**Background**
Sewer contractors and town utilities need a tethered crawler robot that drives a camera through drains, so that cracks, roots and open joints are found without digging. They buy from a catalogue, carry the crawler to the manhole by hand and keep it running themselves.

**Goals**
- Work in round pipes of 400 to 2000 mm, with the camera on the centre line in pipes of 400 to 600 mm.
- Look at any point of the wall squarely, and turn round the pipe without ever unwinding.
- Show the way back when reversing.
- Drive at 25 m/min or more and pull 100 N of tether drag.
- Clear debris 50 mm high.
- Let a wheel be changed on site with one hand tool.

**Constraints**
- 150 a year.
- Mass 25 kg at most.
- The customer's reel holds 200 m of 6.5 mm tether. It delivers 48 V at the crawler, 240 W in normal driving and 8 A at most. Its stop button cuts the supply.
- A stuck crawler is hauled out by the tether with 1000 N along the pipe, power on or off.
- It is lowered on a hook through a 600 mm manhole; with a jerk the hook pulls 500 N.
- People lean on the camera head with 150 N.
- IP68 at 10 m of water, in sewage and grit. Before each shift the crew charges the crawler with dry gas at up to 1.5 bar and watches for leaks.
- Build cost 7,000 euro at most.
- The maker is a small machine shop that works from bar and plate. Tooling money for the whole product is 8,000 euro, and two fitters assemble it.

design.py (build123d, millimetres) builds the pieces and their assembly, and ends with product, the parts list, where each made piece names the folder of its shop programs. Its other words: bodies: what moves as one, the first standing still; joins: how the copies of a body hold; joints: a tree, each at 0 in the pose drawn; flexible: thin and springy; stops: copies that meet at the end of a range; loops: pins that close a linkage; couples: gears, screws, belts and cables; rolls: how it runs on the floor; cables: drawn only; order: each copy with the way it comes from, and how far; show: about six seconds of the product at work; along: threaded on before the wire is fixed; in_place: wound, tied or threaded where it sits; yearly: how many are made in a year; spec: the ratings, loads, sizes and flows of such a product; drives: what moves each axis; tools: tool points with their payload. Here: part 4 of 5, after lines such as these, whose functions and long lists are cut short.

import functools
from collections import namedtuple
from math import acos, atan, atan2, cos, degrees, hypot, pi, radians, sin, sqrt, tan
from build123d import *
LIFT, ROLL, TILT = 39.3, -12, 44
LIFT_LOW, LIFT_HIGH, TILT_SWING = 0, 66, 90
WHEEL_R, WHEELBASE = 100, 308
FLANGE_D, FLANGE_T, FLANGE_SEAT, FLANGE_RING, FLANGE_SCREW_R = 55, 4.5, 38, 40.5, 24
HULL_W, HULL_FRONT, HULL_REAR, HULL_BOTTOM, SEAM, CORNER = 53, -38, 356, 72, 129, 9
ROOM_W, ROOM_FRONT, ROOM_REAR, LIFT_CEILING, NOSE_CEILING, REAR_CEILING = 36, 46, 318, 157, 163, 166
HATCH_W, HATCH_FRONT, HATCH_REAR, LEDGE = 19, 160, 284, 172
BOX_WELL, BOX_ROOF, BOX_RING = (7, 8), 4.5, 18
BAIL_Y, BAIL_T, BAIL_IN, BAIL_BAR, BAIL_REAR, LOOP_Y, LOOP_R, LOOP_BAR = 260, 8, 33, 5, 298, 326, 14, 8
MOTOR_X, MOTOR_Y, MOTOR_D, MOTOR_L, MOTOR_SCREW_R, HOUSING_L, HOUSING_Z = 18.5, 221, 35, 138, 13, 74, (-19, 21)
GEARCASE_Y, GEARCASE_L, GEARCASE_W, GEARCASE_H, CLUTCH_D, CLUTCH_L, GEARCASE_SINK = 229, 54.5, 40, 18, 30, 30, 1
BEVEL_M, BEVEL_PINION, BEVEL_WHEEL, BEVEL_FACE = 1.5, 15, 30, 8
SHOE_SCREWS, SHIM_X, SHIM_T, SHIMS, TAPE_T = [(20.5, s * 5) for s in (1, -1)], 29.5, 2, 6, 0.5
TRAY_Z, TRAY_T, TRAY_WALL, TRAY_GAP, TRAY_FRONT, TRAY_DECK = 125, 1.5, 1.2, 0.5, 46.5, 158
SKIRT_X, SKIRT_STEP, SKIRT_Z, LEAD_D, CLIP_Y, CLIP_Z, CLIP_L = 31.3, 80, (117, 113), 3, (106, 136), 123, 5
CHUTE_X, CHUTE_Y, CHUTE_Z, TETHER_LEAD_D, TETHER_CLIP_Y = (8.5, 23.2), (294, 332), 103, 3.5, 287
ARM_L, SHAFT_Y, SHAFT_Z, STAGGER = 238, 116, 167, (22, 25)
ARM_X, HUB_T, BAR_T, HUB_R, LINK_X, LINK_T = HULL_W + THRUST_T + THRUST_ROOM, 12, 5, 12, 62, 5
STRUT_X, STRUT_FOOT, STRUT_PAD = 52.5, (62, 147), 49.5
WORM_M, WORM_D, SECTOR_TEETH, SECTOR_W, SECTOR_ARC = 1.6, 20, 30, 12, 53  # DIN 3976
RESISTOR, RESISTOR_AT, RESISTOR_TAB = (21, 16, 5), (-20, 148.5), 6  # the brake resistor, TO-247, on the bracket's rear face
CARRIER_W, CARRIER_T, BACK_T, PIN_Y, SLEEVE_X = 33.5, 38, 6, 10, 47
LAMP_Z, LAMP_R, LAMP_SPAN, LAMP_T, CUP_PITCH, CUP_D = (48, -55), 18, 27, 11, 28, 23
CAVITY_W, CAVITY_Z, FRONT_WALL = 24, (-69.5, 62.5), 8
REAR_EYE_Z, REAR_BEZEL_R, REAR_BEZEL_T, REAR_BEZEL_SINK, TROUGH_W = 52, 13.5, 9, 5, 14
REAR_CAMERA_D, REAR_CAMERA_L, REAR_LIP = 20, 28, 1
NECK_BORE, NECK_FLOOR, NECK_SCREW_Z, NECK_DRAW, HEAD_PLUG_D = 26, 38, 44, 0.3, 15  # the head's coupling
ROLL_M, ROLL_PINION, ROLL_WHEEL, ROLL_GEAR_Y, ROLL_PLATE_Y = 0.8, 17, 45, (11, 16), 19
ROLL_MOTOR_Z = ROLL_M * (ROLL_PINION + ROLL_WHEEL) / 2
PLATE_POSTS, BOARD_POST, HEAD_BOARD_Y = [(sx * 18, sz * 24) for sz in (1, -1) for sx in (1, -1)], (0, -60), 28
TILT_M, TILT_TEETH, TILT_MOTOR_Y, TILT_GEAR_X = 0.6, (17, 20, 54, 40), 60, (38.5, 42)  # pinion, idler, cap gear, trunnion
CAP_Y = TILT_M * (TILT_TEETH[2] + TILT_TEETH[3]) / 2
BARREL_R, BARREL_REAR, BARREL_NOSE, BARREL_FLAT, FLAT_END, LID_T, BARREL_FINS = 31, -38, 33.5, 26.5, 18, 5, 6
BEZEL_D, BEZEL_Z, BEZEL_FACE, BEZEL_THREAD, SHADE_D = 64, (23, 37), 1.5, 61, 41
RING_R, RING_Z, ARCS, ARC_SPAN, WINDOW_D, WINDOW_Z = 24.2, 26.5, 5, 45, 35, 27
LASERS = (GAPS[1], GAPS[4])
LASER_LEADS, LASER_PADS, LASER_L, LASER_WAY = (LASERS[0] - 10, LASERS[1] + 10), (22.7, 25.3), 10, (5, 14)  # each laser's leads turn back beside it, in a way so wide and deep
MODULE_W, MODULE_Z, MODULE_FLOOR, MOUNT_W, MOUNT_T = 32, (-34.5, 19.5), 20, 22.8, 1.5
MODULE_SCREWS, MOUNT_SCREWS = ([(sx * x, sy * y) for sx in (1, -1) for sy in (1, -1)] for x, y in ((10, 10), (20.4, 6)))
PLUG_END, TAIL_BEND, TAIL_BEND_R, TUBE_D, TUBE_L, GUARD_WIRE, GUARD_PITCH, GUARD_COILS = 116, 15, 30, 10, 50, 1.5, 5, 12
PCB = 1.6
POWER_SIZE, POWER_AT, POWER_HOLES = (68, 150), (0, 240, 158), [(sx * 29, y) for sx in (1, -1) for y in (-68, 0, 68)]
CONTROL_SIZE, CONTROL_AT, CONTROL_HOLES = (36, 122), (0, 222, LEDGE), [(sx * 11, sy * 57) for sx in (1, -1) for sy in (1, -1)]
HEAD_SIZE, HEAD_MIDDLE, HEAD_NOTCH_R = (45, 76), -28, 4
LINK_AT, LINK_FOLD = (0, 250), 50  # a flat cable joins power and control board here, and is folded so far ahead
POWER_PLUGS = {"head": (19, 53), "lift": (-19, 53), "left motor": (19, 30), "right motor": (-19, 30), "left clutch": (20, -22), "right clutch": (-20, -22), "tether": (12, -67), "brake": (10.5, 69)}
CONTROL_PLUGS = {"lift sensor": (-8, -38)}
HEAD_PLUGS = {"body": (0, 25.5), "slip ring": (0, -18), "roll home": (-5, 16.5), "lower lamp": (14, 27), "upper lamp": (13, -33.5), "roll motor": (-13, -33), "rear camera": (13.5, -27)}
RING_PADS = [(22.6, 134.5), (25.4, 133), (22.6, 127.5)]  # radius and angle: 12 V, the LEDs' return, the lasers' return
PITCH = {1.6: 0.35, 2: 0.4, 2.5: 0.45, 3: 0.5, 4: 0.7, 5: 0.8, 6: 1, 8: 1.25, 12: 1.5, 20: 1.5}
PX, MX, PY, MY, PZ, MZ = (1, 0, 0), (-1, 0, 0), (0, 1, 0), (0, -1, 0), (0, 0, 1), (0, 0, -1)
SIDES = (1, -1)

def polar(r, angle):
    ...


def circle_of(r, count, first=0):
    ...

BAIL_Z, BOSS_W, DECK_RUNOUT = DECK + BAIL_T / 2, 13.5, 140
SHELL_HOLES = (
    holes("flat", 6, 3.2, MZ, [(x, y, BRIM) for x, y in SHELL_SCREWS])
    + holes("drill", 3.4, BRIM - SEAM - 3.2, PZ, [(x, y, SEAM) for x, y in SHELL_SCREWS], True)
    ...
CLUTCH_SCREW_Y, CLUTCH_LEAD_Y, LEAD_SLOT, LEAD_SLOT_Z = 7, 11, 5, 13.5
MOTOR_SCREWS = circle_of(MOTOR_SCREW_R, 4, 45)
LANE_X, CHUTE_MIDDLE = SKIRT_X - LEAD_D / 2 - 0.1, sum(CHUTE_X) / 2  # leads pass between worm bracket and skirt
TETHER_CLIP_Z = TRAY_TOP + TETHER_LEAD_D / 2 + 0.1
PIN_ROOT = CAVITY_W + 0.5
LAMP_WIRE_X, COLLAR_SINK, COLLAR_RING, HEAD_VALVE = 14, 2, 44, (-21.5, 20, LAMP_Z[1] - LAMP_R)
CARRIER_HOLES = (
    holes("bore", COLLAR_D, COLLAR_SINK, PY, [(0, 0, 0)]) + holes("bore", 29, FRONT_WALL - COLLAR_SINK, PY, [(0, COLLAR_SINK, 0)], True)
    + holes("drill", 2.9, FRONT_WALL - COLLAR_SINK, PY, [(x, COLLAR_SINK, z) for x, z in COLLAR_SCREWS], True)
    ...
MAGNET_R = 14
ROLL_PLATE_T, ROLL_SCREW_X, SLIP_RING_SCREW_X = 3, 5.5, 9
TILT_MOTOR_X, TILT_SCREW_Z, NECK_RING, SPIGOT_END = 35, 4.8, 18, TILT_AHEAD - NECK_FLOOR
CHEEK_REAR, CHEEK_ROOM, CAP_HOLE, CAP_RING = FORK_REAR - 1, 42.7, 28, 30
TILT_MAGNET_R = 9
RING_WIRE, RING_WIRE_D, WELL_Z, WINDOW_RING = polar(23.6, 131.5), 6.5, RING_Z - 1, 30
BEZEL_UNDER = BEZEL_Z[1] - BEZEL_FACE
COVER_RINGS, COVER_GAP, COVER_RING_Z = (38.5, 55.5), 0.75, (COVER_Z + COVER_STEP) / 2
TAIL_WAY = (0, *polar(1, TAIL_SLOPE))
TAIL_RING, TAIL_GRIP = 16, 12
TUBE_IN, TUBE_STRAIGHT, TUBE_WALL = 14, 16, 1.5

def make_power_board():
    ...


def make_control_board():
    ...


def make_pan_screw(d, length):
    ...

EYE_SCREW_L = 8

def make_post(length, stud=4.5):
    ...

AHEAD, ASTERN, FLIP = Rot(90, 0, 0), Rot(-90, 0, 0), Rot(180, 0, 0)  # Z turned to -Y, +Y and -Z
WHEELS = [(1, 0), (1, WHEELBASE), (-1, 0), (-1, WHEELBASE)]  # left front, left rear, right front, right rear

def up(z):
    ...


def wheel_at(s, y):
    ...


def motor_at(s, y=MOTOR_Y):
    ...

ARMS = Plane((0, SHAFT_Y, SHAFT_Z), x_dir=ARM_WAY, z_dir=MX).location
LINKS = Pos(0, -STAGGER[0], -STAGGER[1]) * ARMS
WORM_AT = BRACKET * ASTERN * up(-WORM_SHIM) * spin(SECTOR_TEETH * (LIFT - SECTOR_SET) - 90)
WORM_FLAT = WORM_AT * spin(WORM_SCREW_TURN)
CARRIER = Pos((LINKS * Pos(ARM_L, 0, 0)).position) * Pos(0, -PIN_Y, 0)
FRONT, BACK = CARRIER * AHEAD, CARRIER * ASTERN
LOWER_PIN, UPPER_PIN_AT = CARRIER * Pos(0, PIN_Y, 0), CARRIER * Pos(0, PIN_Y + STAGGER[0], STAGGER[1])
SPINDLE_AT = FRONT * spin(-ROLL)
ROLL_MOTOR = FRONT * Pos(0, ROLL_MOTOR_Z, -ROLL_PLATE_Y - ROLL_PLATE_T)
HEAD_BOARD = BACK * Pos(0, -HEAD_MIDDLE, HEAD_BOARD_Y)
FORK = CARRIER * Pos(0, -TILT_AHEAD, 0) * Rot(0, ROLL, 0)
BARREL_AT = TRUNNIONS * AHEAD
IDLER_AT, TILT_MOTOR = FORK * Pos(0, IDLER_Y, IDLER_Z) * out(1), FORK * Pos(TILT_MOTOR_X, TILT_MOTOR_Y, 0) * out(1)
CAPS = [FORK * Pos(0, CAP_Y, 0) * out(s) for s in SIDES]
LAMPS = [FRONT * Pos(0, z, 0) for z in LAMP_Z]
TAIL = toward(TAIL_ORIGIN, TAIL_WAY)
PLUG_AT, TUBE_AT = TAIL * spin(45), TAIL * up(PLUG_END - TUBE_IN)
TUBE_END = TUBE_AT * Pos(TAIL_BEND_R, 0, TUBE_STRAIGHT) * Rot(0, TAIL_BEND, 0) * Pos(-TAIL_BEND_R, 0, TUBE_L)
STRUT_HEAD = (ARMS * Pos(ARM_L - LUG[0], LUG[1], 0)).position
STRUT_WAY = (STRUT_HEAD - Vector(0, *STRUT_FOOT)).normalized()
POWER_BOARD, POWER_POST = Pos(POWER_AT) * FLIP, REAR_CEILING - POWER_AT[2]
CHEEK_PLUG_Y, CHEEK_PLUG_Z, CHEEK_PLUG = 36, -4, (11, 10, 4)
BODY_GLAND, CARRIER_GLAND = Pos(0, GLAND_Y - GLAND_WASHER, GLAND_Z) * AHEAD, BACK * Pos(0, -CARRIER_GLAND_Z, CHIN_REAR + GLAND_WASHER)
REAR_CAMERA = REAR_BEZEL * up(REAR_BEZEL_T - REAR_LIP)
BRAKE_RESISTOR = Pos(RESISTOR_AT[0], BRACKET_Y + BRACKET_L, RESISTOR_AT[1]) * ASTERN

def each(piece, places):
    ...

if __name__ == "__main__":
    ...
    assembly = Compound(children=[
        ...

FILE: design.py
        *each(make_post(POWER_POST, 6), [Pos(x, POWER_AT[1] + y, REAR_CEILING) * FLIP for x, y in POWER_HOLES]),  # Power post
        POWER_BOARD * make_power_board(),  # Power board-1
        *each(make_pan_screw(3, 6), [POWER_BOARD * Pos(x, y, PCB) for x, y in POWER_HOLES]),  # Power board screw
        Pos(CONTROL_AT) * make_control_board(),  # Control board-1
        *each(make_pan_screw(3, 6), [Pos(CONTROL_AT) * Pos(x, y, PCB) for x, y in CONTROL_HOLES]),  # Control board screw
    ])


# ======== The product ========

BLUE, STEEL, BRIGHT = "#0a7fc2 anodised aluminium", "stainless steel", "aluminium"
ALU, SS303, SS304, BRASS, C45 = "aluminium 6061-T6", "stainless steel 303", "stainless steel 304", "brass C360", "steel C45"


def made(material, finish, *names, **more):
    return {n: {"folder": n.lower().replace(" ", "_"), "material": material, "finish": finish, **more} for n in names}


def bought(what, *names, **more):
    return {n: {"bought": what, **more} for n in names}


def stainless(what, *names):
    return bought(what, *names, finish=STEEL)


def rubber(what, *names):
    return bought(what, *names, material="rubber NBR", finish="black rubber")


def bearing(size, name):
    return bought("BEARING " + size, name + " inner", name + " outer")


def thread(male, d, z0, z1, pitch=None, at=(0, 0)):
    return {"male": male, "d": d, "pitch": pitch or PITCH[d], "from": [*at, z0], "to": [*at, z1]}


def tapped(table, d):
    return [{"male": False, "d": d, "pitch": PITCH[d], "from": h.at, "to": tuple(Vector(h.at) + Vector(h.way) * h.depth)} for h in table if h.kind == "tap" and h.d == d]


def gearmotor(what, name, grams, screws, d):
    return {name: {"bought": what, "grams": grams, "finish": "dark grey paint", "threads": [thread(False, d, 0, -2.5 * d, at=p) for p in screws]},
            name + " shaft": {"bought": what, "material": C45, "finish": "steel"}}


def post(name, length, stud=4.5):
    return bought(f"hexagon spacer M3 x {length:g}, male and female", name, material=BRASS, finish="brass", threads=[thread(True, 3, 0, -stud), thread(False, 3, length, max(length - 7, 0.5))])


def n(name, *numbers):
    return [f"{name}-{k}" for k in numbers or (1,)]


def every(name, count):
    return n(name, *range(1, count + 1))


def ones(*names):
    return [name + "-1" for name in names]


def rings(name, *numbers):
    return n(name + " inner", *numbers) + n(name + " outer", *numbers)


def spot(frame, x=0, y=0, z=0):
    return [round(v, 4) for v in (frame * Pos(x, y, z)).position]


def way(frame, direction=PZ):
    return [round(v, 6) for v in (frame * Pos(direction)).position - frame.position]


def hinge(name, on, moves, frame, axis=PZ, **more):
    return {"name": name, "type": "hinge", "on": on, "moves": moves, "at": spot(frame), "axis": way(frame, axis), **more}


def put(copies, direction, travel=60, frame=Location()):
    return {"put": [copies] if isinstance(copies, str) else copies, "from": way(frame, direction), "travel": travel}


def group(name, first, *steps):
    return {"group": name, "steps": [{"put": [first]}, *steps]}


def side(s):
    return s, 0, 0


WHEEL_NAMES = ["left front wheel", "left rear wheel", "right front wheel", "right rear wheel"]
SIDE_NAMES = {1: "left", -1: "right"}
NUMBERED = [(1, 1), (2, -1)]  # copy number, side


def wheel_body(k):
    drive = n("Long sleeve", (k + 1) // 2) if k % 2 else n("Short sleeve", k // 2) + n("Bevel wheel", k // 2)
    return drive + n("Wheel screw", *range(6 * k - 5, 6 * k + 1)) + [f"{name}-{k}" for name in (
        "Axle", "Sprocket key", "Hub key", "Rib bearing inner", "Axle bearing inner", "Seal sleeve", "Sprocket", "Wheel spacer", "Spacer set screw", "Hub washer", "Hub screw", "Rim", "Tyre")]


def axle_steps(k, s):
    gear = [put(n("Long sleeve", (k + 1) // 2), PZ)] if k % 2 else [put(n("Short sleeve", k // 2), PZ), {"put": n("Bevel wheel", k // 2), "path": [[5 * s, 0, 0], [0, 0, 70]]}]
    return [put(rings("Rib bearing", k), side(s)), *gear, put(n("Sprocket", k), PZ),
            group(f"axle {k}", f"Axle-{k}", put(n("Sprocket key", k), PX, 10, wheel_at(*WHEELS[k - 1])), put(rings("Axle bearing", k), side(s), 90), put(n("Seal sleeve", k), side(s), 80)),
            put(f"@axle {k}", side(s)), put(n("Flange ring", k), side(s), 90),
            group(f"flange {k}", f"Axle flange-{k}", put(n("Axle seal", 2 * k - 1), side(s), 20), put(n("Axle seal", 2 * k), side(s), 20), put(n("Axle shim", k), side(-s), 20)),
            put(f"@flange {k}", side(s), 95), put(n("Flange screw", *range(6 * k - 5, 6 * k + 1)), side(s), 20)]


def wheel_steps(k, s):
    frame = wheel_at(*WHEELS[k - 1])
    return [put(n("Hub key", k), PX, 10, frame), put(n("Wheel spacer", k), side(s), 80), put(n("Hub washer", k), side(s), 10), put(n("Hub screw", k), side(s), 20), put(n("Spacer set screw", k), PY, 20, frame),
            group(f"wheel {k}", f"Rim-{k}", put(n("Tyre", k), side(s), 40)), put(f"@wheel {k}", side(s), 40), put(n("Wheel screw", *range(6 * k - 5, 6 * k + 1)), side(s), 30)]


def shoe_steps(k):
    shims = n("Shoe shim", *range((SHIMS + 1) * (k - 1) + 1, (SHIMS + 1) * k + 1))
    return [*[put(copy, PZ, 30) for copy in (*shims[:-1], f"Chain shoe-{k}", shims[-1])], put(n("Long shoe screw", 2 * k - 1, 2 * k), PZ, 40)]


def pinion_steps(k, s):
    return [put(rings("Pinion bearing", 2 * k - 1), MY), put(rings("Pinion bearing", 2 * k), PY), put(n("Pinion shaft", k), MY, 70), put(n("Bevel pinion", k), PY, 20),
            put(n("Pinion washer", k), PY, 10), put(n("Pinion screw", k), PY, 15), put(n("Clutch rotor", k) + n("Clutch field", k), MY), put(n("Clutch set screw", k), side(s), 10)]


def lamp_steps(k):
    cups = range(3 * k - 2, 3 * k + 1)
    return [group(f"lamp {k}", f"Lamp bezel-{k}", put(n("Glass ring", *cups), PY, 15), put(n("Lamp glass", *cups), PY, 15), put(n("Reflector", *cups), PY, 15), put(n("Lamp board", k), PY, 15), put(n("Lamp seal", k), PY, 15)),
            put(n("Lamp pad", k), MY, 10), put(f"@lamp {k}", MY, 20), put(n("Lamp screw", *range(4 * k - 3, 4 * k + 1)), PY)]


def cheek_steps(k, s):
    sensor = [put("Hall sensor-2", side(-s), 10, FORK)] if s < 0 else []
    return [group(f"cheek {k}", f"Cheek cover-{k}", *sensor, put(n("Cheek seal", k), side(-s), 10, FORK)), put(f"@cheek {k}", side(s), 20, FORK),
            put(n("Cheek screw", *range(4 * k - 3, 4 * k + 1)), side(s), 20, FORK),
            put(n("Cap ring", k), side(s), 10, FORK), put(n("Cheek cap", k), side(s), 10, FORK), put(n("Cap screw", k), side(s), 15, FORK)]


def arm_steps(k, s):
    return [put(n("Thrust washer", k), side(s), 20),
            group(f"upper arm {k}", f"Upper arm-{k}", put(n("Upper bush", k), side(s), 20), put(n("Gas spring", k) + n("Gas spring rod", k), side(-s), 20),
                  put(n("Spring stud", k), side(-s), 30), put(n("Stud nut", k), side(s), 10)),
            put(f"@upper arm {k}", side(s), 30), put(n("Eye screw", k), PY, 15, ARMS), put(n("Pivot screw", k + 2), side(s), 20),
            group(f"lower arm {k}", f"Lower arm-{k}", put(n("Lower bush", k, k + 2), side(s), 10)), put(f"@lower arm {k}", side(s), 20),
            put(n("Lower circlip", k, k + 2) + n("Upper circlip", k), side(s), 10)]


def cable(d, *stretches, finish="black rubber"):
    """Each stretch is a body, a frame and points in it; a point may end in the way that the cable runs there."""
    return {"d": d, "finish": finish, "through": [[body, spot(frame, *p[:3]), *([way(frame, p[3])] if len(p) > 3 else [])] for body, frame, points in stretches for p in points]}


def plug(board, at, high=PCB + 7, direction=MZ):
    """The last stretch of a cable, into its plug on a board."""
    return "carrier" if board is HEAD_BOARD else "body", board, [(*at, high, direction)]


HERE, SLEEVE_END, CONTROL_BOARD = Location(), GUARD_PITCH * GUARD_COILS + 54, Pos(CONTROL_AT)
# The barrel's leads: 12 V, ground, video and zoom to the camera; 12 V and the switched returns of LED ring and lasers to the ring board.
CAMERA_LEADS, RING_LEADS, HALL_LEADS = ("red", "black", "yellow", "blue"), ("red", "white", "green"), ("red", "black", "grey")
IN_TRUNNION = [(0, 0), *circle_of(1.4, 6, 150)]
UNDER_BOARD = (CAVITY_Z[0] + HEAD_MIDDLE - HEAD_SIZE[1] / 2) / 2  # two leads come round the head board's lower edge
CABLES = [
    cable(6.5, ("body", TAIL, [(0, 0, 61, PZ)]), ("body", TUBE_AT, [(0, 0, TUBE_STRAIGHT, PZ)]), ("body", TUBE_END, [(0, 0, z, PZ) for z in (-TUBE_L, SLEEVE_END, SLEEVE_END + 60)]), finish="dark grey rubber"),
    # The five leads from the hull lie in loops on the chain guard, so that they are plugged in with the shell held 100 over it.
    cable(TETHER_LEAD_D, ("body", TAIL, [(0, 0, -10, MZ)]),
          ("body", HERE, [(18, HULL_REAR, 110, MY), (CHUTE_MIDDLE + 1, 340, 111, MY), (CHUTE_MIDDLE, 316, 119), (CHUTE_MIDDLE, TETHER_CLIP_Y + CLIP_L, TETHER_CLIP_Z, MY), (CHUTE_MIDDLE, TETHER_CLIP_Y - CLIP_L / 2, TETHER_CLIP_Z, MY),
                          (5, 273, 129, MX), (-20, 273, 129, MX), (-31, 284, 129, PY), (-31, 302, 130, PY), (-20, 313, 132, PX), (0, 309, 135, PX)]), plug(POWER_BOARD, POWER_PLUGS["tether"], PCB + 9)),
    *[cable(LEAD_D, ("body", HERE, [(s * (LANE_X - 0.5), MOTOR_Y - MOTOR_L + 4, 112, PZ), *[(s * LANE_X, y, CLIP_Z, PY) for y in (CLIP_Y[0] - CLIP_L, CLIP_Y[1] + CLIP_L / 2)], (s * LANE_X, TRAY_DECK, 128.5, PY), (s * 28, 212, 128.5, PY),
                                    (s * 17, 223, 128.5, side(-s)), (s * 6, 212, 128.5, MY), (s * 6, 175, 128.5, MY), (s * 15, 166, 129, side(s)), (s * 24, 175, 131, PY), (s * 21, 198, 137, PY)]),
            plug(POWER_BOARD, POWER_PLUGS[f"{SIDE_NAMES[s]} motor"])) for s in SIDES],
    *[cable(2, ("body", HERE, [(s * MOTOR_X, GEARCASE_Y + CLUTCH_LEAD_Y, z, PZ) for z in (WHEEL_R + CLUTCH_D / 2, TRAY_Z - 1)] + [
        (s * 24, 245, 130), (s * 31, 260, 129, PY), (s * 24, 267, 129, side(-s)), (s * 11, 267, 129, side(-s)), (s * 4, 260, 129, MY), (s * 4, 237, 130, MY), (s * 11, 230, 132, side(s)), (s * 21, 230, 134, side(s)),
        (s * 28, 237, 136, PY), (s * 22, 254, 141, PY)]), plug(POWER_BOARD, POWER_PLUGS[f"{SIDE_NAMES[s]} clutch"]), finish="red plastic") for s in SIDES],
    cable(2, ("body", HERE, [(-10.3, -8, 143.3, (-0.4, 0.8, 0.4)), (-14.5, 6, 147.5, PY), (-14.5, 48, 147.5, PY), (-LANE_X, 74, 142, PY), (-LANE_X, 158, 138, PY), (-21, 177, 140, PY)]), plug(POWER_BOARD, POWER_PLUGS["lift"]), finish="red plastic"),
    # The lift sensor's lead and the flat cable each lie in a long fold between the boards: the control board is plugged in 70 over the hatch, and lifts out as far.
    cable(1.5, ("body", HERE, [(-9, SHAFT_Y + 20, 164, PY), (-9, 160, 162, PY), (-23, 184, 162, PY), (-25, 222, 162, PY), (-19.5, 227.5, 162, PX), (-14, 222, 162, MY), (-13, 196, 160, MY), (-9, 188, 160)]),
          plug(CONTROL_BOARD, CONTROL_PLUGS["lift sensor"], -7.3, PZ)),
    cable(0.3, ("body", Pos(*LINK_AT), [(0, -3, POWER_AT[2] + 1.2, MY), (0, -16, POWER_AT[2] + 3, MY), (0, -LINK_FOLD, POWER_AT[2] + 3, MY), (0, -LINK_FOLD - 5, POWER_AT[2] + 8, PZ), (0, -LINK_FOLD, LEDGE - 1.2, PY), (0, -3, LEDGE - 1.2, PY)]), finish="grey plastic"),
    cable(3, ("body", BODY_GLAND, [(0, 0, -8, MZ)]), ("body", HERE, [(0, 66, 170, MZ), (12, 64, 157, PX), (18, 64, 155.5), (LANE_X, 77, 146, PY), (LANE_X, 152, 138, PY), (22, 176, 139, PY)]), plug(POWER_BOARD, POWER_PLUGS["head"])),
    # The head's cable is a free loop on the left side, 215 long between the glands; the ends of the lift's stroke take 190.
    cable(6, ("body", BODY_GLAND, [(0, 0, -8, PZ), (0, 0, 22, PZ)]), ("body", HERE, [(15, 1, 203)]), ("upper arms", ARMS, [(105, 14, -40), (132, 32, -34)]),
          ("carrier", CARRIER, [(10, 103, -38)]), ("carrier", CARRIER_GLAND, [(0, 0, 22, MZ), (0, 0, -8, MZ)])),
    # All the head board's sockets face the open back. The supply and the rear camera have loops, and are plugged in with the back held 60 off.
    cable(3, ("carrier", CARRIER_GLAND, [(0, 0, -8, MZ)]), ("carrier", CARRIER, [(0, 43.5, -32.5, PZ), (0, 43.5, -27, PZ), (-9.2, 46, -17.5, MX), (-18.5, 48, -27, MZ), (-18.5, 49, -44, MZ), (-9.3, 49, -53.5, PX)]),
          plug(HEAD_BOARD, HEAD_PLUGS["body"], PCB + 9.8)),
    cable(2, ("carrier", LAMPS[1], [(LAMP_WIRE_X, 0, 0, MZ), (LAMP_WIRE_X, 0, -FRONT_WALL, MZ)]), ("carrier", CARRIER, [(LAMP_WIRE_X, 26, UNDER_BOARD, PY), (LAMP_WIRE_X, 38, UNDER_BOARD, PY), (LAMP_WIRE_X, 44.4, -61.4, PZ)]),
          plug(HEAD_BOARD, HEAD_PLUGS["lower lamp"], PCB + 8), finish="red plastic"),
    cable(2, ("carrier", CARRIER, [(LAMP_WIRE_X, 0, LAMP_Z[0], PY), (LAMP_WIRE_X, 24, LAMP_Z[0], PY), (13, 34, 38, MZ), (13, 43, 24), (13, 46, 12, MZ)]), plug(HEAD_BOARD, HEAD_PLUGS["upper lamp"], PCB + 6), finish="red plastic"),
    cable(2, ("carrier", CARRIER, [(-3, 56, ROLL_MOTOR_Z - 7.1, MZ), (-11, 47, 6, MY)]), plug(HEAD_BOARD, HEAD_PLUGS["roll motor"], PCB + 4)),
    cable(2, ("carrier", REAR_CAMERA, [(0, 0, -REAR_CAMERA_L, MZ)]), ("carrier", CARRIER, [(-7, 17, REAR_EYE_Z, MX), (-14, 24, REAR_EYE_Z - 1, PY), (-15, 33, 41, MZ), (-15, 43, 28, PY), (-15, 56, 27, PY), (-15, 64, 18, MZ),
                                                                                         (-15, 64, -3, MZ), (-7, 63, -11, PX), (6, 61, -10, PX), (13.5, 50, -2, MY)]), plug(HEAD_BOARD, HEAD_PLUGS["rear camera"], PCB + 7.3)),
    cable(3, ("carrier", CARRIER, [(0, ROLL_PLATE_Y + ROLL_PLATE_T + 1.5, 0, PY), (0, 34, 1, PY), (-2, 45, 6, PY), (-4, 54, -2, MZ), (-2, 45, -10, MY)]), plug(HEAD_BOARD, HEAD_PLUGS["slip ring"], PCB + 6.3)),
    cable(1.5, ("carrier", CARRIER, [(0, ROLL_PLATE_Y + 1.8, -MAGNET_R, PY), (0, 25.3, -19, MZ), (-5, 24.5, -31, MZ), (-12, 21, -45, MZ), (-13, 20, -60, MZ), (-13, 27, UNDER_BOARD, PY), (-13, 36, UNDER_BOARD, PY),
                                     (-13, 42.5, -61, PZ), (-10, 42.5, -50)]), plug(HEAD_BOARD, HEAD_PLUGS["roll home"], PCB + 7.3)),
    cable(4, ("fork", SPINDLE_AT, [(0, 0, 16.1, PZ), (0, 0, NECK_FLOOR - 12, PZ)])),
    cable(2.5, ("fork", FORK, [(4, SPIGOT_END - 10, 0, MY), (4, TILT_MOTOR_Y + 6, 0, MY)]), finish="red plastic"),
    *[cable(1, ("fork", FORK, [(-3.5, SPIGOT_END - 10, z, MY), (-4.5, 68, z, MY), (-12, 61.5, z, MX), (-34, 60, z, MX), (-40, 54, z - 1, MY), (-40, CHEEK_PLUG_Y + CHEEK_PLUG[1], z + CHEEK_PLUG_Z + 1, MY)]), finish=colour + " plastic")
      for colour, z in zip(CAMERA_LEADS + RING_LEADS, (1.1 * k - 4.3 for k in range(7)))],
    *[cable(1, ("fork", FORK, [(-40, CHEEK_PLUG_Y, 1.1 * k - 8.5, MY), (-40.5, CAP_Y, 1.1 * k - 11.5, MY), (-41.6, 13, 1.1 * k - 5, MY), (-42.2, 5, 1.1 * k - 3.3, MY)]),
            ("camera", BARREL_AT, [(-38, y, z, PX), (-20, y, z, PX), *end]), finish=colour + " plastic")
      for k, (colour, (z, y), end) in enumerate(zip(CAMERA_LEADS + RING_LEADS, IN_TRUNNION, [
          *[[(-17, y, -6, MZ), (-MODULE_W / 2, y, -14)] for y in (0.6, 1.8, -0.6, -1.8)],
          *[[(-17, 5, 4 + z), (-16.9, 10.5, 10 + z), (-15.2, 15, 13.5 + z), (*polar(r, a), RING_Z - 4, PZ), (*polar(r, a), RING_Z, PZ)] for z, (r, a) in zip((0, 1.3, 2.6), RING_PADS)]]))],
    *[cable(1, ("fork", FORK, [(-1.5, SPIGOT_END - 10, z, MY), (-3, 67, z, MY), (-12, 59.5, z, MX), (-34, 58.5, z, MX), (-40.5, 53, z + 2, MY), (-41, 42, z + 2.5, MY), (-41.7, CAP_Y, z + 4.5, MY),
                               (-41.7, 1.5, TILT_MAGNET_R + z - 3.6, MY)]), finish=colour + " plastic") for colour, z in zip(HALL_LEADS, (2.5, 3.6, 4.7))],
    cable(2, ("body", BRAKE_RESISTOR, [(RESISTOR[0] - RESISTOR_TAB, 0, RESISTOR[2] / 2, PX)]), ("body", HERE, [(2, 158, 144), (4.5, 161, 138), (9, 168, 138)]), plug(POWER_BOARD, POWER_PLUGS["brake"], PCB + 10), finish="red plastic"),
    *[cable(0.7, ("camera", BARREL_AT, [(*polar(r + inward, laser), WELL_Z - LASER_L, MZ), (*polar(r + inward, (laser + lead) / 2), WELL_Z - LASER_L - 2.3), (*polar(r, lead), WELL_Z - LASER_L, PZ), (*polar(r, lead), RING_Z, PZ)]), finish=colour + " plastic")
      for laser, lead in zip(LASERS, LASER_LEADS) for r, inward, colour in zip(LASER_PADS, (0.7, -0.7), ("red", "black"))],
]

product = {
    "name": "Sewer inspection crawler",
    "yearly": 150,
    "pieces": {
        **made(ALU, BLUE, "Hull", "Top cover", "Valve cover", "Gland box", "Carrier back", "Pin sleeve", "Fork", "Cheek cover", "Barrel lid"),
        **made(ALU, BLUE, "Shell", threads=tapped(SHELL_HOLES, 8)),
        **made(ALU, BLUE, "Carrier", threads=tapped(CARRIER_HOLES, 8)),
        **made(ALU, BLUE, "Barrel", threads=[thread(True, BEZEL_THREAD, BEZEL_Z[0] + 2, BARREL_NOSE, 1)]),
        **made(ALU, BRIGHT, "Wheel spacer", "Rim", "Lens cone"),
        **made(SS303, STEEL, "Axle", "Axle flange", "Hub washer", "Long sleeve", "Short sleeve", "Lamp bezel", "Rear bezel", "Collar", "Trunnion housing", "LED mask",
               "Cap post", "Cheek cap", "Tail block", "Coupling nut", "Plug shell", "Tilt pinion", "Roll pinion"),
        # The pivot pins are hardened and tempered to at least 1000 MPa of yield. The upper pins are tightened with 14 N m, as their threads lie close to the carrier's rear face.
        **made("stainless steel 420", STEEL, "Front pin", threads=[thread(True, 8, PIN_ROOT, CARRIER_W + 1)]),
        **made("stainless steel 420", STEEL, "Rear pin", threads=[thread(True, 8, HULL_W - 10, HULL_W - 2)]),
        **made("stainless steel 420", STEEL, "Upper pin", threads=[thread(True, 8, PIN_ROOT, CARRIER_W - 2)]),
        **made(SS303, STEEL, "Bezel", threads=[thread(False, BEZEL_THREAD, BEZEL_Z[0], BEZEL_UNDER - 2, 1)]),
        **made(SS304, STEEL, "Bail", "Upper arm", "Lower arm", "Tail tube", "Spring guard", "End sleeve", "Shoe shim", "Worm shim", "Spindle", "Gear trunnion", "Wire trunnion"),
        **made("aluminium 5052-H32", BRIGHT, "Camera mount"),
        **made(BRASS, "brass", "Gearcase", "Motor housing", "Worm bracket", "Lift motor plate", "Roll plate", "Roll gear", "Tilt idler", "Cap gear"),
        **made(C45, "blackened steel", "Sprocket"),
        **made("alloy steel 42CrMo4", "steel", "Worm", "Pinion shaft"),
        **made("stainless steel 420", STEEL, "Lift shaft", "Seal sleeve"),
        **made("rubber NBR", "black rubber", "Tyre"),
        **made("acetal (POM)", "black plastic", "Shade", "Chain shoe"),
        **made("PA12", "black plastic", "Chain guard"),
        **made("acrylic", "clear", "LED cover"),
        **made("silicone", "grey rubber", "Ring pad"),
        **made("FR4", "green plastic", "Power board", "Control board", "Head board"),
        **made("FR4", "white plastic", "Lamp board", "Ring board"),

        **gearmotor("geared DC motor 48 V 75 W, 66:1, 35 mm, with encoder", "Drive motor", 720, MOTOR_SCREWS, 3),
        **gearmotor("geared DC motor 12 V 10 W, 160:1, 32 mm", "Lift motor", 340, MOTOR_SCREWS, 3),
        **gearmotor("geared DC motor 12 V 3 W, 690:1, 16 mm, with encoder and slip clutch", "Roll motor", 50, [(s * ROLL_SCREW_X, 0) for s in SIDES], 2),
        **gearmotor("geared DC motor 12 V 2 W, 1119:1, 13 mm, with encoder and slip clutch", "Tilt motor", 32, [(s * TILT_SCREW_Z, 0) for s in SIDES], 1.6),
        **bought("electromagnetic tooth clutch 12 V 5 W, 8 N m, 30 mm", "Clutch field", "Clutch rotor", material=C45, finish="zinc steel"),
        **bought("case-hardened bevel gear, module 1.5, 30 teeth, 60 HRC", "Bevel wheel", material="case-hardening steel 16MnCr5", finish="steel"),
        **bought("case-hardened bevel gear, module 1.5, 15 teeth, 60 HRC, square bore 8", "Bevel pinion", material="case-hardening steel 16MnCr5", finish="steel"),
        **bought("large washer ISO 7093 M3", "Pinion washer", material=SS304, finish=STEEL),
        **bought("shim ring DIN 988 22 x 32, picked, 0.5 nominal", "Axle shim", material=SS304, finish=STEEL),
        **bought("thick-film power resistor 12 ohm 100 W, TO-247, insulated base, with plug lead", "Brake resistor", grams=4, finish="black plastic"),
        **bought("purge cap M5 with O-ring, anodised", "Purge cap", material=ALU, finish=BLUE, threads=[thread(True, 5, 0, -6)]),
        **bought("throated worm wheel, module 1.6, 30 teeth, aluminium bronze CuAl10Ni, cut to a sector", "Worm sector", material="phosphor bronze", finish="bronze"),
        **bought("self-adhesive UHMW-PE wear tape 10 x 0.5", "Floor tape", grams=1.4, finish="white plastic"),
        **bought("self-adhesive UHMW-PE wear tape 7 x 0.5", "Ledge tape", grams=0.4, finish="white plastic"),
        **bought("roller chain ISO 606 05B-1, 92 links", "Chain", grams=135, finish="blackened steel"),
        **bought("gas spring 6/13, 80 N, 65 stroke, stainless, with eyes", "Gas spring", "Gas spring rod", material=SS304, finish=STEEL),
        **bought("hollow-shaft potentiometer 10k, 12 mm bore", "Lift sensor", "Lift sensor hub", grams=4, finish="black plastic"),
        **bought("capsule slip ring, 12 ways 2 A, 12.4 mm", "Slip ring", "Slip ring rotor", grams=5, finish="black plastic"),
        **bought("CCD zoom camera block 12 V 3 W, 10x, 32 x 32", "Zoom camera", grams=95, finish="black plastic", threads=[thread(False, 2, MODULE_Z[0], MODULE_Z[0] + 5, at=p) for p in MODULE_SCREWS]),
        **bought("round socket insert, 12 poles 2 A, keyed, 15 mm", "Head socket", grams=4, finish="black plastic"),
        **bought("round plug insert, 12 poles 2 A, keyed, 15 mm", "Head plug", grams=4, finish="black plastic"),
        **bought("in-line plug and socket, 7 poles 1 A, 1.25 pitch, keyed", "Cheek plug", grams=0.5, finish="white plastic"),
        **bought("sealed rear camera 12 V 1.2 W with LED ring, 20 mm", "Rear camera", grams=30, finish="black plastic"),
        **bought("red dot laser module 12 V 1 mW, 6 x 10, with two leads", "Laser", material=BRASS, finish="brass"),
        **bought("Hall switch 3.3 V, 4 mm", "Hall sensor", grams=0.2, finish="black plastic"),
        **bought("toughened anti-fog glass 35 x 3", "Window", material="glass", finish="clear"),
        **bought("toughened glass 24.5 x 2, ground edge", "Lamp glass", material="glass", finish="clear"),
        **bought("thermal pad, soft silicone 3 W/mK, 2 mm, die-cut", "Lamp pad", material="silicone", finish="grey rubber"),
        **bought("triple LED reflector, 26 mm", "Reflector", material="PC", finish="chrome"),
        **bought("silica gel pack 5 g", "Desiccant", grams=5, finish="white plastic"),
        **bought("fill valve M8 with cap and sealing washer", "Fill valve", material=BRASS, finish="nickel", threads=[thread(True, 8, 0, -6)]),
        **bought("fill valve M5 with cap and sealing washer", "Head valve", material=BRASS, finish="nickel", threads=[thread(True, 5, 0, -5)]),
        **bought("bulkhead socket, 8 poles 10 A, keyed, IP68, M20", "Tether socket", material=SS304, finish=STEEL, threads=[thread(True, 20, 0, -10), thread(True, 24, 24, 38, 1.5)]),
        **bought("cable plug insert, 8 poles 10 A, keyed, IP68", "Tether plug", grams=45, finish=STEEL),
        **bought("GLAND M12", "Gland", finish="nickel"),
        **bought("polyamide sealing washer 12 x 16 x 1", "Gland washer", material="PA6", finish="black plastic"),
        **bought("MAGNET 3x2", "Magnet"),
        **bearing("6901", "Rib bearing"), **bearing("6002", "Axle bearing"), **bearing("6000", "Pinion bearing"), **bearing("6801", "Lift bearing"),
        **bought("angular contact ball bearing 7000 AC, 10 x 26 x 8", "Worm bearing inner", "Worm bearing outer", material="bearing steel 100Cr6", finish="steel"),
        **bearing("6804", "Roll bearing"), **bearing("6801", "Tilt bearing"),
        # Every shaft passes two seals, back to back with grease between: the inner lip keeps the fill gas in, the outer the water out.
        **{name: entry for name, size in (("Axle seal", "20 x 28 x 5"), ("Lift seal", "12 x 21 x 4"), ("Roll seal", "22 x 32 x 4"), ("Tilt seal", "12 x 18 x 3"))
           for entry in rubber(f"pressure lip seal {size}, 3 bar", name).values()},

        **rubber("cable sealing grommet 6.5 x 15.5 x 12", "Tether grommet"), **rubber("slit strain-relief sleeve 3.7 x 6.8 x 6", "Lead grommet"),
        **bought("epoxy potting resin", "Tether potting", grams=4, finish="black plastic"),
        **rubber("O-ring 285 x 1.5", "Hull seal"), **rubber("O-ring 103 x 1.5", "Cover seal"), **rubber("O-ring 114 x 1", "Carrier seal"),
        **rubber("O-ring 64 x 1", "Lamp seal"), **rubber("O-ring 62 x 1", "Cheek seal"), **rubber("O-ring 48 x 1", "Lid seal"),
        **rubber("O-ring 24 x 1", "Glass ring"), **rubber(f"ORING {COVER_RINGS[0]}x1", "Inner cover ring"), **rubber(f"ORING {COVER_RINGS[1]}x1", "Outer cover ring"),
        **rubber(f"ORING {FLANGE_RING}x1", "Flange ring"), **rubber(f"ORING {CAP_RING}x1", "Cap ring"), **rubber(f"ORING {COLLAR_RING}x1.5", "Collar ring"),
        **rubber(f"ORING {NECK_RING}x1.5", "Neck ring"), **rubber(f"ORING {WINDOW_RING}x1.5", "Window ring"), **rubber(f"ORING {TAIL_RING}x1.5", "Tail ring"),
        **rubber(f"ORING {BOX_RING}x1.5", "Box ring"),
        **bought("bronze bush 10 x 12 x 12", "Upper bush", material="phosphor bronze", finish="bronze"),
        **bought("bronze bush 8 x 10 x 5", "Lower bush", material="phosphor bronze", finish="bronze"),
        **bought("NYLON M12", "Thrust washer"),
        **{name: {"bought": f"parallel key DIN 6885 A {size}", "material": SS304, "finish": STEEL} for name, size in (
            ("Sprocket key", "5x5x18"), ("Hub key", "5x5x25"), ("Spindle key", "3x3x10"))},
        **{name: {"bought": f"circlip DIN 471 {size}", "material": "stainless spring steel 301", "finish": STEEL, "flexible": True} for name, size in (
            ("Lower circlip", "8x0.8"), ("Upper circlip", "10x1"), ("Spindle circlip", "20x1.2"))},
        **bought("shoulder screw 5 x 6, M4", "Pivot screw", material=SS304, finish=STEEL, threads=[thread(True, 4, 0, -7)]),
        **bought("shoulder screw 5 x 14, M4", "Spring stud", material=SS304, finish=STEEL, threads=[thread(True, 4, 0, -11)]),
        **bought("eye screw M4 x 8", "Eye screw", material=SS304, finish=STEEL, threads=[thread(True, 4, 0, -EYE_SCREW_L)]),
        **post("Plate post", ROLL_PLATE_Y - FRONT_WALL), **post("Short post", HEAD_BOARD_Y - ROLL_PLATE_Y - ROLL_PLATE_T, 8), **post("Long post", HEAD_BOARD_Y - FRONT_WALL), **post("Power post", POWER_POST, 6),
        **stainless("ISO10511 M4", "Stud nut"), **stainless("ISO2338 3x8", "Dowel"), **stainless("ISO2338 4x10", "Bracket dowel"),
        **bought("hardened grooved pin 4 x 22, grooved at one end", "Sector pin", material="alloy steel 42CrMo4", finish="steel"),
        **stainless("ISO4026 M5x12", "Spacer set screw"), **stainless("ISO4026 M3x6", "Clutch set screw"), **stainless("ISO4026 M3x3", "Face screw"), **stainless("ISO4026 M3x4", "Worm set screw", "Grease screw"),
        **stainless("ISO4026 M4x5", "Plug screw"), **stainless("ISO4026 M4x4", "Fill screw"), **stainless("ISO4762 M4x30", "Long shoe screw"), **stainless("ISO4762 M4x16", "Short shoe screw"),
        **bought("cone-point set screw ISO 4027 M4 x 8", "Neck screw", material=SS304, finish=STEEL, threads=[thread(True, 4, 2, 8.2)]),
        **stainless("ISO4762 M2.5x8", "Flange screw", "Cheek screw", "Lid screw"), **stainless("ISO4762 M2.5x12", "Back screw", "Collar screw"),
        **stainless("ISO4762 M2.5x14", "Lamp screw"), **stainless("ISO4762 M2.5x16", "Rear bezel screw"), **stainless("ISO4762 M2.5x20", "Valve cover screw"),
        **stainless("ISO4762 M2.5x25", "Box screw"),
        **stainless("ISO4762 M3x8", "Cover screw", "Lift motor screw", "Roll plate screw"), **stainless("ISO4762 M3x10", "Drive motor screw"),
        **stainless("ISO4762 M3x12", "Shell screw"), **stainless("ISO4762 M4x12", "Lift plate screw"),
        **stainless("ISO4762 M4x20", "Tail screw"), **stainless("ISO4762 M4x40", "Gearcase screw", "Housing screw", "Bracket screw"),
        **stainless("ISO4762 M5x16", "Wheel screw"), **stainless("ISO4762 M6x12", "Hub screw"),
        **stainless("ISO7045 M1.6x4", "Tilt motor screw"), **stainless("ISO7045 M2x4", "Slip ring screw"), **stainless("ISO7045 M2x6", "Roll motor screw", "Camera screw"),
        **stainless("ISO7045 M3x6", "Head board screw", "Power board screw", "Control board screw", "Pinion screw"), **stainless("ISO7045 M3x8", "Guard screw"), **stainless("ISO7045 M3x10", "Resistor screw"),
        **bought("self-sealing pan head screw M3 x 10, O-ring under the head", "Cap screw", material=SS304, finish=STEEL, threads=[thread(True, 3, 0, -10)]),
    },
    "bodies": {
        "body": ["Hull-1"],
        **{name: wheel_body(k) for k, name in enumerate(WHEEL_NAMES, 1)},
        # The clutches stand engaged; without current they part motor and pinion, and the reel can pull the crawler back
        **{f"{SIDE_NAMES[s]} pinion": n("Pinion bearing inner", 2 * k - 1, 2 * k) + [f"{name}-{k}" for name in ("Drive motor shaft", "Clutch rotor", "Pinion shaft", "Bevel pinion", "Pinion washer", "Pinion screw")] for k, s in NUMBERED},
        "bail": ["Bail-1"],
        "worm": ones("Worm", "Lift motor shaft") + every("Worm set screw", 2) + every("Worm bearing inner", 2),
        "upper arms": ones("Lift shaft", "Worm sector", "Sector pin", "Lift sensor hub") + [c for name in ("Lift bearing inner", "Upper arm", "Eye screw", "Upper bush", "Spring stud", "Stud nut") for c in every(name, 2)],
        **{f"{SIDE_NAMES[s]} lower arm": n("Lower arm", k) + n("Lower bush", k, k + 2) for k, s in NUMBERED},
        **{f"{SIDE_NAMES[s]} spring rod": n("Gas spring rod", k) for k, s in NUMBERED},
        **{f"{SIDE_NAMES[s]} spring tube": n("Gas spring", k) for k, s in NUMBERED},
        "carrier": ones("Carrier", "Carrier seal", "Carrier back", "Rear bezel", "Rear camera", "Collar", "Collar ring", "Grease screw", "Hall sensor", "Roll plate", "Roll motor", "Slip ring", "Long post", "Head board")
        + ["Gland-2", "Gland washer-2", "Head valve-1", *n("Lower circlip", 3, 4)] + [c for name, count in (
            ("Front pin", 2), ("Pin sleeve", 2), ("Upper pin", 2), ("Upper circlip", 2), ("Back screw", 4), ("Rear bezel screw", 2), ("Lamp bezel", 2), ("Lamp seal", 2), ("Lamp board", 2), ("Reflector", 6), ("Lamp glass", 6),
            ("Glass ring", 6), ("Lamp pad", 2), ("Roll seal", 2), ("Lamp screw", 8), ("Collar screw", 4), ("Roll bearing outer", 2), ("Plate post", 4), ("Roll plate screw", 2), ("Roll motor screw", 2), ("Slip ring screw", 2), ("Short post", 2),
            ("Head board screw", 3)) for c in every(name, count)],
        "roll pinion": ones("Roll motor shaft", "Roll pinion"),
        "fork": ones("Fork", "Spindle", "Spindle key", "Roll gear", "Spindle circlip", "Magnet", "Slip ring rotor", "Head socket", "Head plug", "Cheek plug", "Neck ring", "Tilt motor", "Purge cap") + ["Hall sensor-2", "Dowel-3"]
        + every("Neck screw", 3) + every("Face screw", 2) + every("Tilt seal", 4) + every("Cheek screw", 8) + [c for name in (
            "Roll bearing inner", "Trunnion housing", "Tilt bearing outer", "Tilt motor screw", "Cap post", "Cheek seal", "Cheek cover", "Cap ring", "Cheek cap", "Cap screw") for c in every(name, 2)],
        "tilt pinion": ones("Tilt motor shaft", "Tilt pinion"),
        "tilt idler": ["Tilt idler-1"],
        "cap gear": ["Cap gear-1"],
        "camera": ones("Barrel", "Gear trunnion", "Wire trunnion", "Zoom camera", "Camera mount", "Lid seal", "Barrel lid", "Ring pad", "Ring board", "LED cover", "Lens cone", "Window ring", "Window", "Shade", "Bezel")
        + ones("LED mask", "Inner cover ring", "Outer cover ring", "Lead grommet") + ["Magnet-2"] + every("Camera screw", 8) + every("Tilt bearing inner", 2) + every("Lid screw", 4) + every("Laser", 2),
    },
    # Screws in wheels, worm and arms get threadlocker, the fittings in the wet thread sealant, and pressed seats in the wet retaining compound.
    # The carrier's four pins are screwed into the dry room, so their threads are sealed; the seal sleeves, the bevel pinions and the sliding inner rings on axles, pinion shafts and lift shaft
    # sit with retaining compound; lift sensor, slip ring rotor and the head's plugs are set with silicone; desiccant and wear tapes have an adhesive back. All that stands here as glue
    "joins": [
        *[[f"{a}-{k}", f"{b}-{k}", how] for k in range(1, 5) for a, b, how in (
            ("Tyre", "Rim", "glue"), ("Rib bearing inner", "Axle", "glue"), ("Axle bearing inner", "Axle", "press"), ("Seal sleeve", "Axle", "glue"))],
        *[[c, "Hull-1", "press"] for c in every("Rib bearing outer", 4) + every("Dowel", 2)],
        *[[f"Axle seal-{k}", f"Axle flange-{(k + 1) // 2}", "press"] for k in range(1, 9)],
        *[[f"Pinion bearing inner-{k}", f"Pinion shaft-{(k + 1) // 2}", "glue"] for k in range(1, 5)],
        *[[f"Lift seal-{k}", "Shell-1", "press"] for k in range(1, 5)],
        *[[f"Tilt seal-{k}", f"Trunnion housing-{(k + 1) // 2}", "press"] for k in range(1, 5)],
        *[[c, "Gearcase-1", "press"] for c in every("Pinion bearing outer", 4) + n("Dowel", 4, 5)],
        *[[f"Lower bush-{k}", f"Lower arm-{2 - k % 2}", "press"] for k in range(1, 5)],
        *[[f"Reflector-{k}", f"Lamp board-{(k + 2) // 3}", "glue"] for k in range(1, 7)],
        *[[f"{a}-{k}", b if b[-1].isdigit() else f"{b}-{k}", how] for k in (1, 2) for a, b, how in (
            ("Bracket dowel", "Worm bracket-1", "press"), ("Lift bearing outer", "Shell-1", "press"), ("Lift bearing inner", "Lift shaft-1", "glue"), ("Floor tape", "Hull-1", "glue"), ("Ledge tape", "Motor housing-1", "glue"),
            ("Upper bush", "Upper arm", "press"), ("Upper circlip", "Upper pin", "snap"), ("Lower circlip", "Rear pin", "snap"), ("Roll bearing outer", "Collar-1", "press"),
            ("Roll seal", "Collar-1", "press"), ("Trunnion housing", "Fork-1", "press"),
            ("Tilt bearing outer", "Trunnion housing", "press"), ("Cap post", "Fork-1", "press"), ("Laser", "Barrel-1", "glue"),
            ("Worm bearing inner", "Worm-1", "press"), ("Bevel pinion", "Pinion shaft", "glue"), ("Front pin", "Carrier-1", "glue"), ("Upper pin", "Carrier-1", "glue"))],
        ["Lower circlip-3", "Front pin-1", "snap"], ["Lower circlip-4", "Front pin-2", "snap"],
        ["Dowel-3", "Fork-1", "press"], ["Magnet-2", "Wire trunnion-1", "glue"], ["Hall sensor-2", "Cheek cover-2", "glue"],
        *[[a + "-1", b + "-1", how] for a, b, how in (
            ("Desiccant", "Top cover", "glue"), ("Sector pin", "Worm sector", "press"), ("Lift sensor", "Shell", "glue"), ("Lift sensor hub", "Lift shaft", "glue"),
            ("Rear camera", "Carrier back", "glue"), ("Grease screw", "Collar", "glue"), ("Head socket", "Spindle", "glue"), ("Head plug", "Fork", "glue"), ("Cheek plug", "Fork", "glue"),
            ("Spindle circlip", "Spindle", "snap"), ("Magnet", "Roll gear", "glue"), ("Hall sensor", "Roll plate", "glue"),
            ("Roll pinion", "Roll motor shaft", "glue"), ("Slip ring rotor", "Spindle", "glue"), ("Tilt pinion", "Tilt motor shaft", "glue"),
            ("Gear trunnion", "Barrel", "press"), ("Wire trunnion", "Barrel", "press"), ("Lead grommet", "Wire trunnion", "press"), ("Ring pad", "Barrel", "glue"), ("Ring board", "Ring pad", "glue"),
            ("Tether grommet", "Plug shell", "press"), ("Tether potting", "Plug shell", "glue"), ("Tail tube", "Plug shell", "glue"), ("Spring guard", "Tail tube", "weld"), ("Spring guard", "End sleeve", "weld"))],
    ],
    "joints": [
        *[hinge(name, "body", name, Pos(s * HULL_W, y, WHEEL_R), PX) for name, (s, y) in zip(WHEEL_NAMES, WHEELS)],
        *[hinge(f"{SIDE_NAMES[s]} pinion", "body", f"{SIDE_NAMES[s]} pinion", motor_at(s, GEARCASE_Y + CLUTCH_L), MZ) for s in SIDES],
        hinge("bail", "body", "bail", Pos(0, BAIL_Y, BAIL_Z), PX, range=[0, 153], holds_by="hand"),
        # The controller ends the lift's travel by its potentiometer.
        hinge("lift", "body", "upper arms", ARMS, range=[LIFT_LOW - LIFT, LIFT_HIGH - LIFT]),
        hinge("worm", "body", "worm", WORM_AT),
        hinge("level", "upper arms", "carrier", UPPER_PIN_AT, PX),
        *[hinge(f"{SIDE_NAMES[s]} lower arm", "body", f"{SIDE_NAMES[s]} lower arm", LINKS * up(-s * (LINK_X + LINK_T / 2))) for s in SIDES],
        *[hinge(f"{SIDE_NAMES[s]} spring foot", "body", f"{SIDE_NAMES[s]} spring rod", Pos(s * STRUT_X, *STRUT_FOOT), PX) for s in SIDES],
        *[{"name": f"{SIDE_NAMES[s]} spring stroke", "type": "slide", "on": f"{SIDE_NAMES[s]} spring rod", "moves": f"{SIDE_NAMES[s]} spring tube", "at": [s * STRUT_X, *STRUT_FOOT], "axis": list(STRUT_WAY)} for s in SIDES],
        hinge("head roll", "carrier", "fork", FRONT),
        hinge("roll pinion", "carrier", "roll pinion", ROLL_MOTOR),
        hinge("head tilt", "fork", "camera", FORK, MX, range=[-TILT_SWING - TILT, TILT_SWING - TILT]),
        hinge("cap gear", "fork", "cap gear", CAPS[0] * up(TILT_GEAR_X[0]), MZ),
        hinge("tilt idler", "fork", "tilt idler", IDLER_AT * up(TILT_GEAR_X[0]), MZ),
        hinge("tilt pinion", "fork", "tilt pinion", TILT_MOTOR, MZ),
    ],
    "loops": [
        *[{"between": [f"{SIDE_NAMES[s]} lower arm", "carrier"], "at": spot(LOWER_PIN, s * (LINK_X + LINK_T / 2)), "axis": PX} for s in SIDES],
        *[{"between": [f"{SIDE_NAMES[s]} spring tube", "upper arms"], "at": list(STRUT_HEAD + (s * STRUT_X, 0, 0)), "axis": PX} for s in SIDES],
    ],
    "couples": [
        *[{"follows": f"{SIDE_NAMES[s]} pinion", "drive": f"{SIDE_NAMES[s]} rear wheel", "ratio": -s * BEVEL_WHEEL / BEVEL_PINION, "between": [f"Bevel pinion-{k}", f"Bevel wheel-{k}"]} for k, s in NUMBERED],
        *[{"follows": f"{SIDE_NAMES[s]} front wheel", "drive": f"{SIDE_NAMES[s]} rear wheel", "between": [f"Sprocket-{2 * k - 1}", f"Sprocket-{2 * k}"], "belt": f"Chain-{k}"} for k, s in NUMBERED],
        {"follows": "worm", "drive": "lift", "ratio": SECTOR_TEETH, "between": ["Worm-1", "Worm sector-1"]},
        {"follows": "roll pinion", "drive": "head roll", "ratio": -ROLL_WHEEL / ROLL_PINION, "between": ["Roll pinion-1", "Roll gear-1"]},
        {"follows": "cap gear", "drive": "head tilt", "ratio": -TILT_TEETH[3] / TILT_TEETH[2], "between": ["Cap gear-1", "Gear trunnion-1"]},
        {"follows": "tilt idler", "drive": "cap gear", "ratio": -TILT_TEETH[2] / TILT_TEETH[1], "between": ["Tilt idler-1", "Cap gear-1"]},
        {"follows": "tilt pinion", "drive": "tilt idler", "ratio": -TILT_TEETH[1] / TILT_TEETH[0], "between": ["Tilt pinion-1", "Tilt idler-1"]},
    ],
    "stops": [{"joint": "bail", "at": 0, "between": ["Bail-1", "Shell-1"]}],
    "rolls": {"along": [0, -1, 0], "wheels": [[name, f"Tyre-{k}"] for k, name in enumerate(WHEEL_NAMES, 1)]},
    "drives": [
        # 0.107 N m x 66 x 2 x 0.7 = 9.9 N m; 6750 rpm / 132 = 51 rpm, 32 m/min
        *[{"joint": f"{SIDE_NAMES[s]} rear wheel", "by": [f"Drive motor-{k}", f"Drive motor shaft-{k}"], "rated": 9.5, "peak": 15, "speed": 306} for k, s in NUMBERED],
        # 1.7 N m at the gearhead x 30 x 0.36; the worm holds it without power
        {"joint": "lift", "by": ["Lift motor-1", "Lift motor shaft-1"], "rated": 18, "peak": 27, "speed": 6.5},
        {"joint": "head roll", "by": ["Roll motor-1", "Roll motor shaft-1"], "rated": 0.9, "peak": 1.3, "speed": 30},
        {"joint": "head tilt", "by": ["Tilt motor-1", "Tilt motor shaft-1"], "rated": 0.65, "peak": 1, "speed": 25},
    ],
    "tools": [{"on": "Window-1", "at": spot(BARREL_AT, z=WINDOW_Z + 3), "payload_kg": 0}],
    # Rails: 48 V, 8 A from the reel over the tether (cables 1, 2), which is 200 m long with 5 + 5 cores of 0.35 mm2, 4 ohm there and back. The reel's supply adds 4 V for each ampere,
    # up to 76 V, so that 48 arrive. Rated driving with lamps, clutches and lift takes 4.9 A, and both drives at their current limit 6.6; a 10 A fuse on the power board backs up the reel's limit.
    # 12 V, 5 A from a step-down there for lift, clutches, logic and head, with a 3 A fuse for the head's cable and, on the head board, a 0.75 A resettable fuse for the slip ring and all behind it;
    # 5 V, 0.1 A on the control board for the wheel encoders; 3.3 V, 0.1 A each on control and head board for logic, sensors and the head's encoders.
    # The latching stop button on the reel opens the 48 V, which cuts every drive and opens the clutches; a watchdog brakes the motors, within the current limit, when commands cease.
    # Power board: all parts on the 48 V rail bear 100 V, its suppressor clamps at 87, and a surge stopper holds the step-down's input to 54.
    # From 54 V a chopper puts the braking energy into the 100 W brake resistor (38): 240 W for the moment of a stop, and 60 for good when the reel drags the crawler at the tyres' grip.
    # Each drive motor has a MOSFET bridge with dead-time gate drivers, an encoder input, and in each leg a shunt and comparator that hold it to 2.7 A, driving or braking (cables 3, 4).
    # Also a switch for both clutches (5, 6), a current-limited 12 V bridge for the lift (7), and a differential line driver that sends the video up the tether on a balanced pair.
    # The RS-485 pair has a TVS array where it enters each board; the console's port is isolated, so the drop in the return cores doesn't reach them.
    # Head and lift have plugs of another series than wheel motors and clutches, so that none fits the other's socket.
    # Control board (9): RS-485 to the console, inclinometer, pressure sensor, lift potentiometer (8). Cables 10 to 12 take 12 V, RS-485 and the video's coax to the head.
    # Head board: a 0.83 A constant-current driver for each lamp (13, 14), roll bridge and encoder (15), rear camera (16), roll home switch (18); through the slip ring (17) and the head's
    # plug (19) the tilt bridge and encoder (20), the tilt home switch (35 to 37) and, by the plug in the cheek (21 to 27), zoom camera (28 to 31), LED ring and lasers (32 to 34);
    # the lasers' own leads (39 to 42) are soldered into the ring board.
    "cables": CABLES,
    "order": [
        {"put": ["Hull-1"]}, put(every("Dowel", 2), PZ),
        group("motors", "Motor housing-1", *[put(n("Drive motor", k) + n("Drive motor shaft", k), MY, 100) for k in (1, 2)], put(every("Drive motor screw", 8), PY, 20)),
        group("drive", "Gearcase-1", *[step for k, s in NUMBERED for step in pinion_steps(k, s)], put(n("Dowel", 4, 5), MY, 10), put("@motors", MY, 30), put(every("Housing screw", 2), MY, 160)),
        put(every("Floor tape", 2), PZ), put("@drive", PZ), put(every("Gearcase screw", 2), PZ), put(every("Ledge tape", 2), PZ, 20),
        *[step for k, (s, _) in enumerate(WHEELS, 1) for step in axle_steps(k, s)],
        put(n("Chain shoe", 3, 4), PZ, 30), put(every("Short shoe screw", 4), PZ, 30), {"put": every("Chain", 2), "in_place": "opened"}, *shoe_steps(1), *shoe_steps(2),
        put("Tail ring-1", PY, 10), put("Tail block-1", PY, 20), put(every("Tail screw", 4), PY), put("Tether socket-1", TAIL_WAY, 20),
        put("Chain guard-1", PZ, 40), put(every("Guard screw", 5), PZ, 30),
        group("worm", "Worm-1", put(rings("Worm bearing", 1), MY, 20), put(rings("Worm bearing", 2), PY, 20)),
        group("lift motor", "Lift motor plate-1", put(ones("Lift motor", "Lift motor shaft"), MY, 30), put(every("Lift motor screw", 4), PY, 20)),
        group("lift drive", "Worm bracket-1", put(every("Bracket dowel", 2), PZ, 15), put("Brake resistor-1", PY, 10), put("Resistor screw-1", PY, 15), put("@worm", MY, 75), put("Worm shim-1", MY, 10), put("@lift motor", MY, 30),
              put(every("Lift plate screw", 2), MY, 110), put(every("Worm set screw", 2), PX, 20, WORM_FLAT)),
        # The lift shaft floats until its throated sector has centred itself on the worm. The head's cable passes each gland with bare crimp contacts, which then snap into their plug;
        # its body end is plugged in here, and the flat cable is latched on the power board before that is screwed in.
        group("shell", "Shell-1", put(ones("Lift sensor", "Lift sensor hub"), MZ), put("Worm sector-1", MZ), put("Lift shaft-1", PX, 140), put("Sector pin-1", MY, 24, ARMS),
              *[step for k, s in NUMBERED for step in (put(rings("Lift bearing", k), side(s), 30), put(n("Lift seal", 2 * k - 1), side(s), 30), put(n("Lift seal", 2 * k), side(s), 30),
                                                        put(n("Rear pin", k), side(s), 20))],
              put("@lift drive", MZ), put(every("Bracket screw", 4), MZ), put("Fill valve-1", PZ, 20),
              group("gland box", "Gland box-1", put("Gland washer-1", MY, 20), put("Gland-1", MY, 20), put("Box ring-1", MZ, 10)), put("@gland box", PZ, 30), put(every("Box screw", 4), PZ, 30),
              put(every("Power post", 6), MZ), put("Power board-1", MZ, 20), put(every("Power board screw", 6), MZ, 20), put("Control board-1", PZ, 30), put(every("Control board screw", 4), PZ, 30)),
        put("Hull seal-1", PZ, 10), put("@shell", PZ, 30), put(every("Shell screw", 20), PZ),
        put("Cover seal-1", PZ, 10), group("cover", "Top cover-1", put("Desiccant-1", MZ, 15)), put("@cover", PZ, 20), put(every("Cover screw", 8), PZ, 20),
        put("Valve cover-1", PZ, 30), put(every("Valve cover screw", 2), PZ, 30),
        put("Bail-1", PZ, 30), *[put(n("Pivot screw", k), side(s), 20) for k, s in NUMBERED],
        group("barrel", "Barrel-1", put(every("Laser", 2), PZ, 25, BARREL_AT), put("Ring pad-1", PZ, 15, BARREL_AT), put("Ring board-1", PZ, 15, BARREL_AT),
              group("LED cover", "LED cover-1", put(ones("Inner cover ring", "Outer cover ring"), MZ, 10, BARREL_AT)), put("@LED cover", PZ, 10, BARREL_AT), put("Lens cone-1", PZ, 15, BARREL_AT),
              put("Window ring-1", PZ, 15, BARREL_AT), put("Window-1", PZ, 15, BARREL_AT), put("Shade-1", PZ, 15, BARREL_AT), put("LED mask-1", PZ, 10, BARREL_AT), put("Bezel-1", PZ, 20, BARREL_AT),
              group("camera", "Zoom camera-1", put("Camera mount-1", MZ, 10, BARREL_AT), put(every("Camera screw", 4), MZ, 10, BARREL_AT)),
              put("@camera", MZ, 65, BARREL_AT), put(n("Camera screw", 5, 6, 7, 8), MZ, 15, BARREL_AT), put("Lid seal-1", MZ, 10, BARREL_AT), put("Barrel lid-1", MZ, 10, BARREL_AT), put(every("Lid screw", 4), MZ, 15, BARREL_AT)),
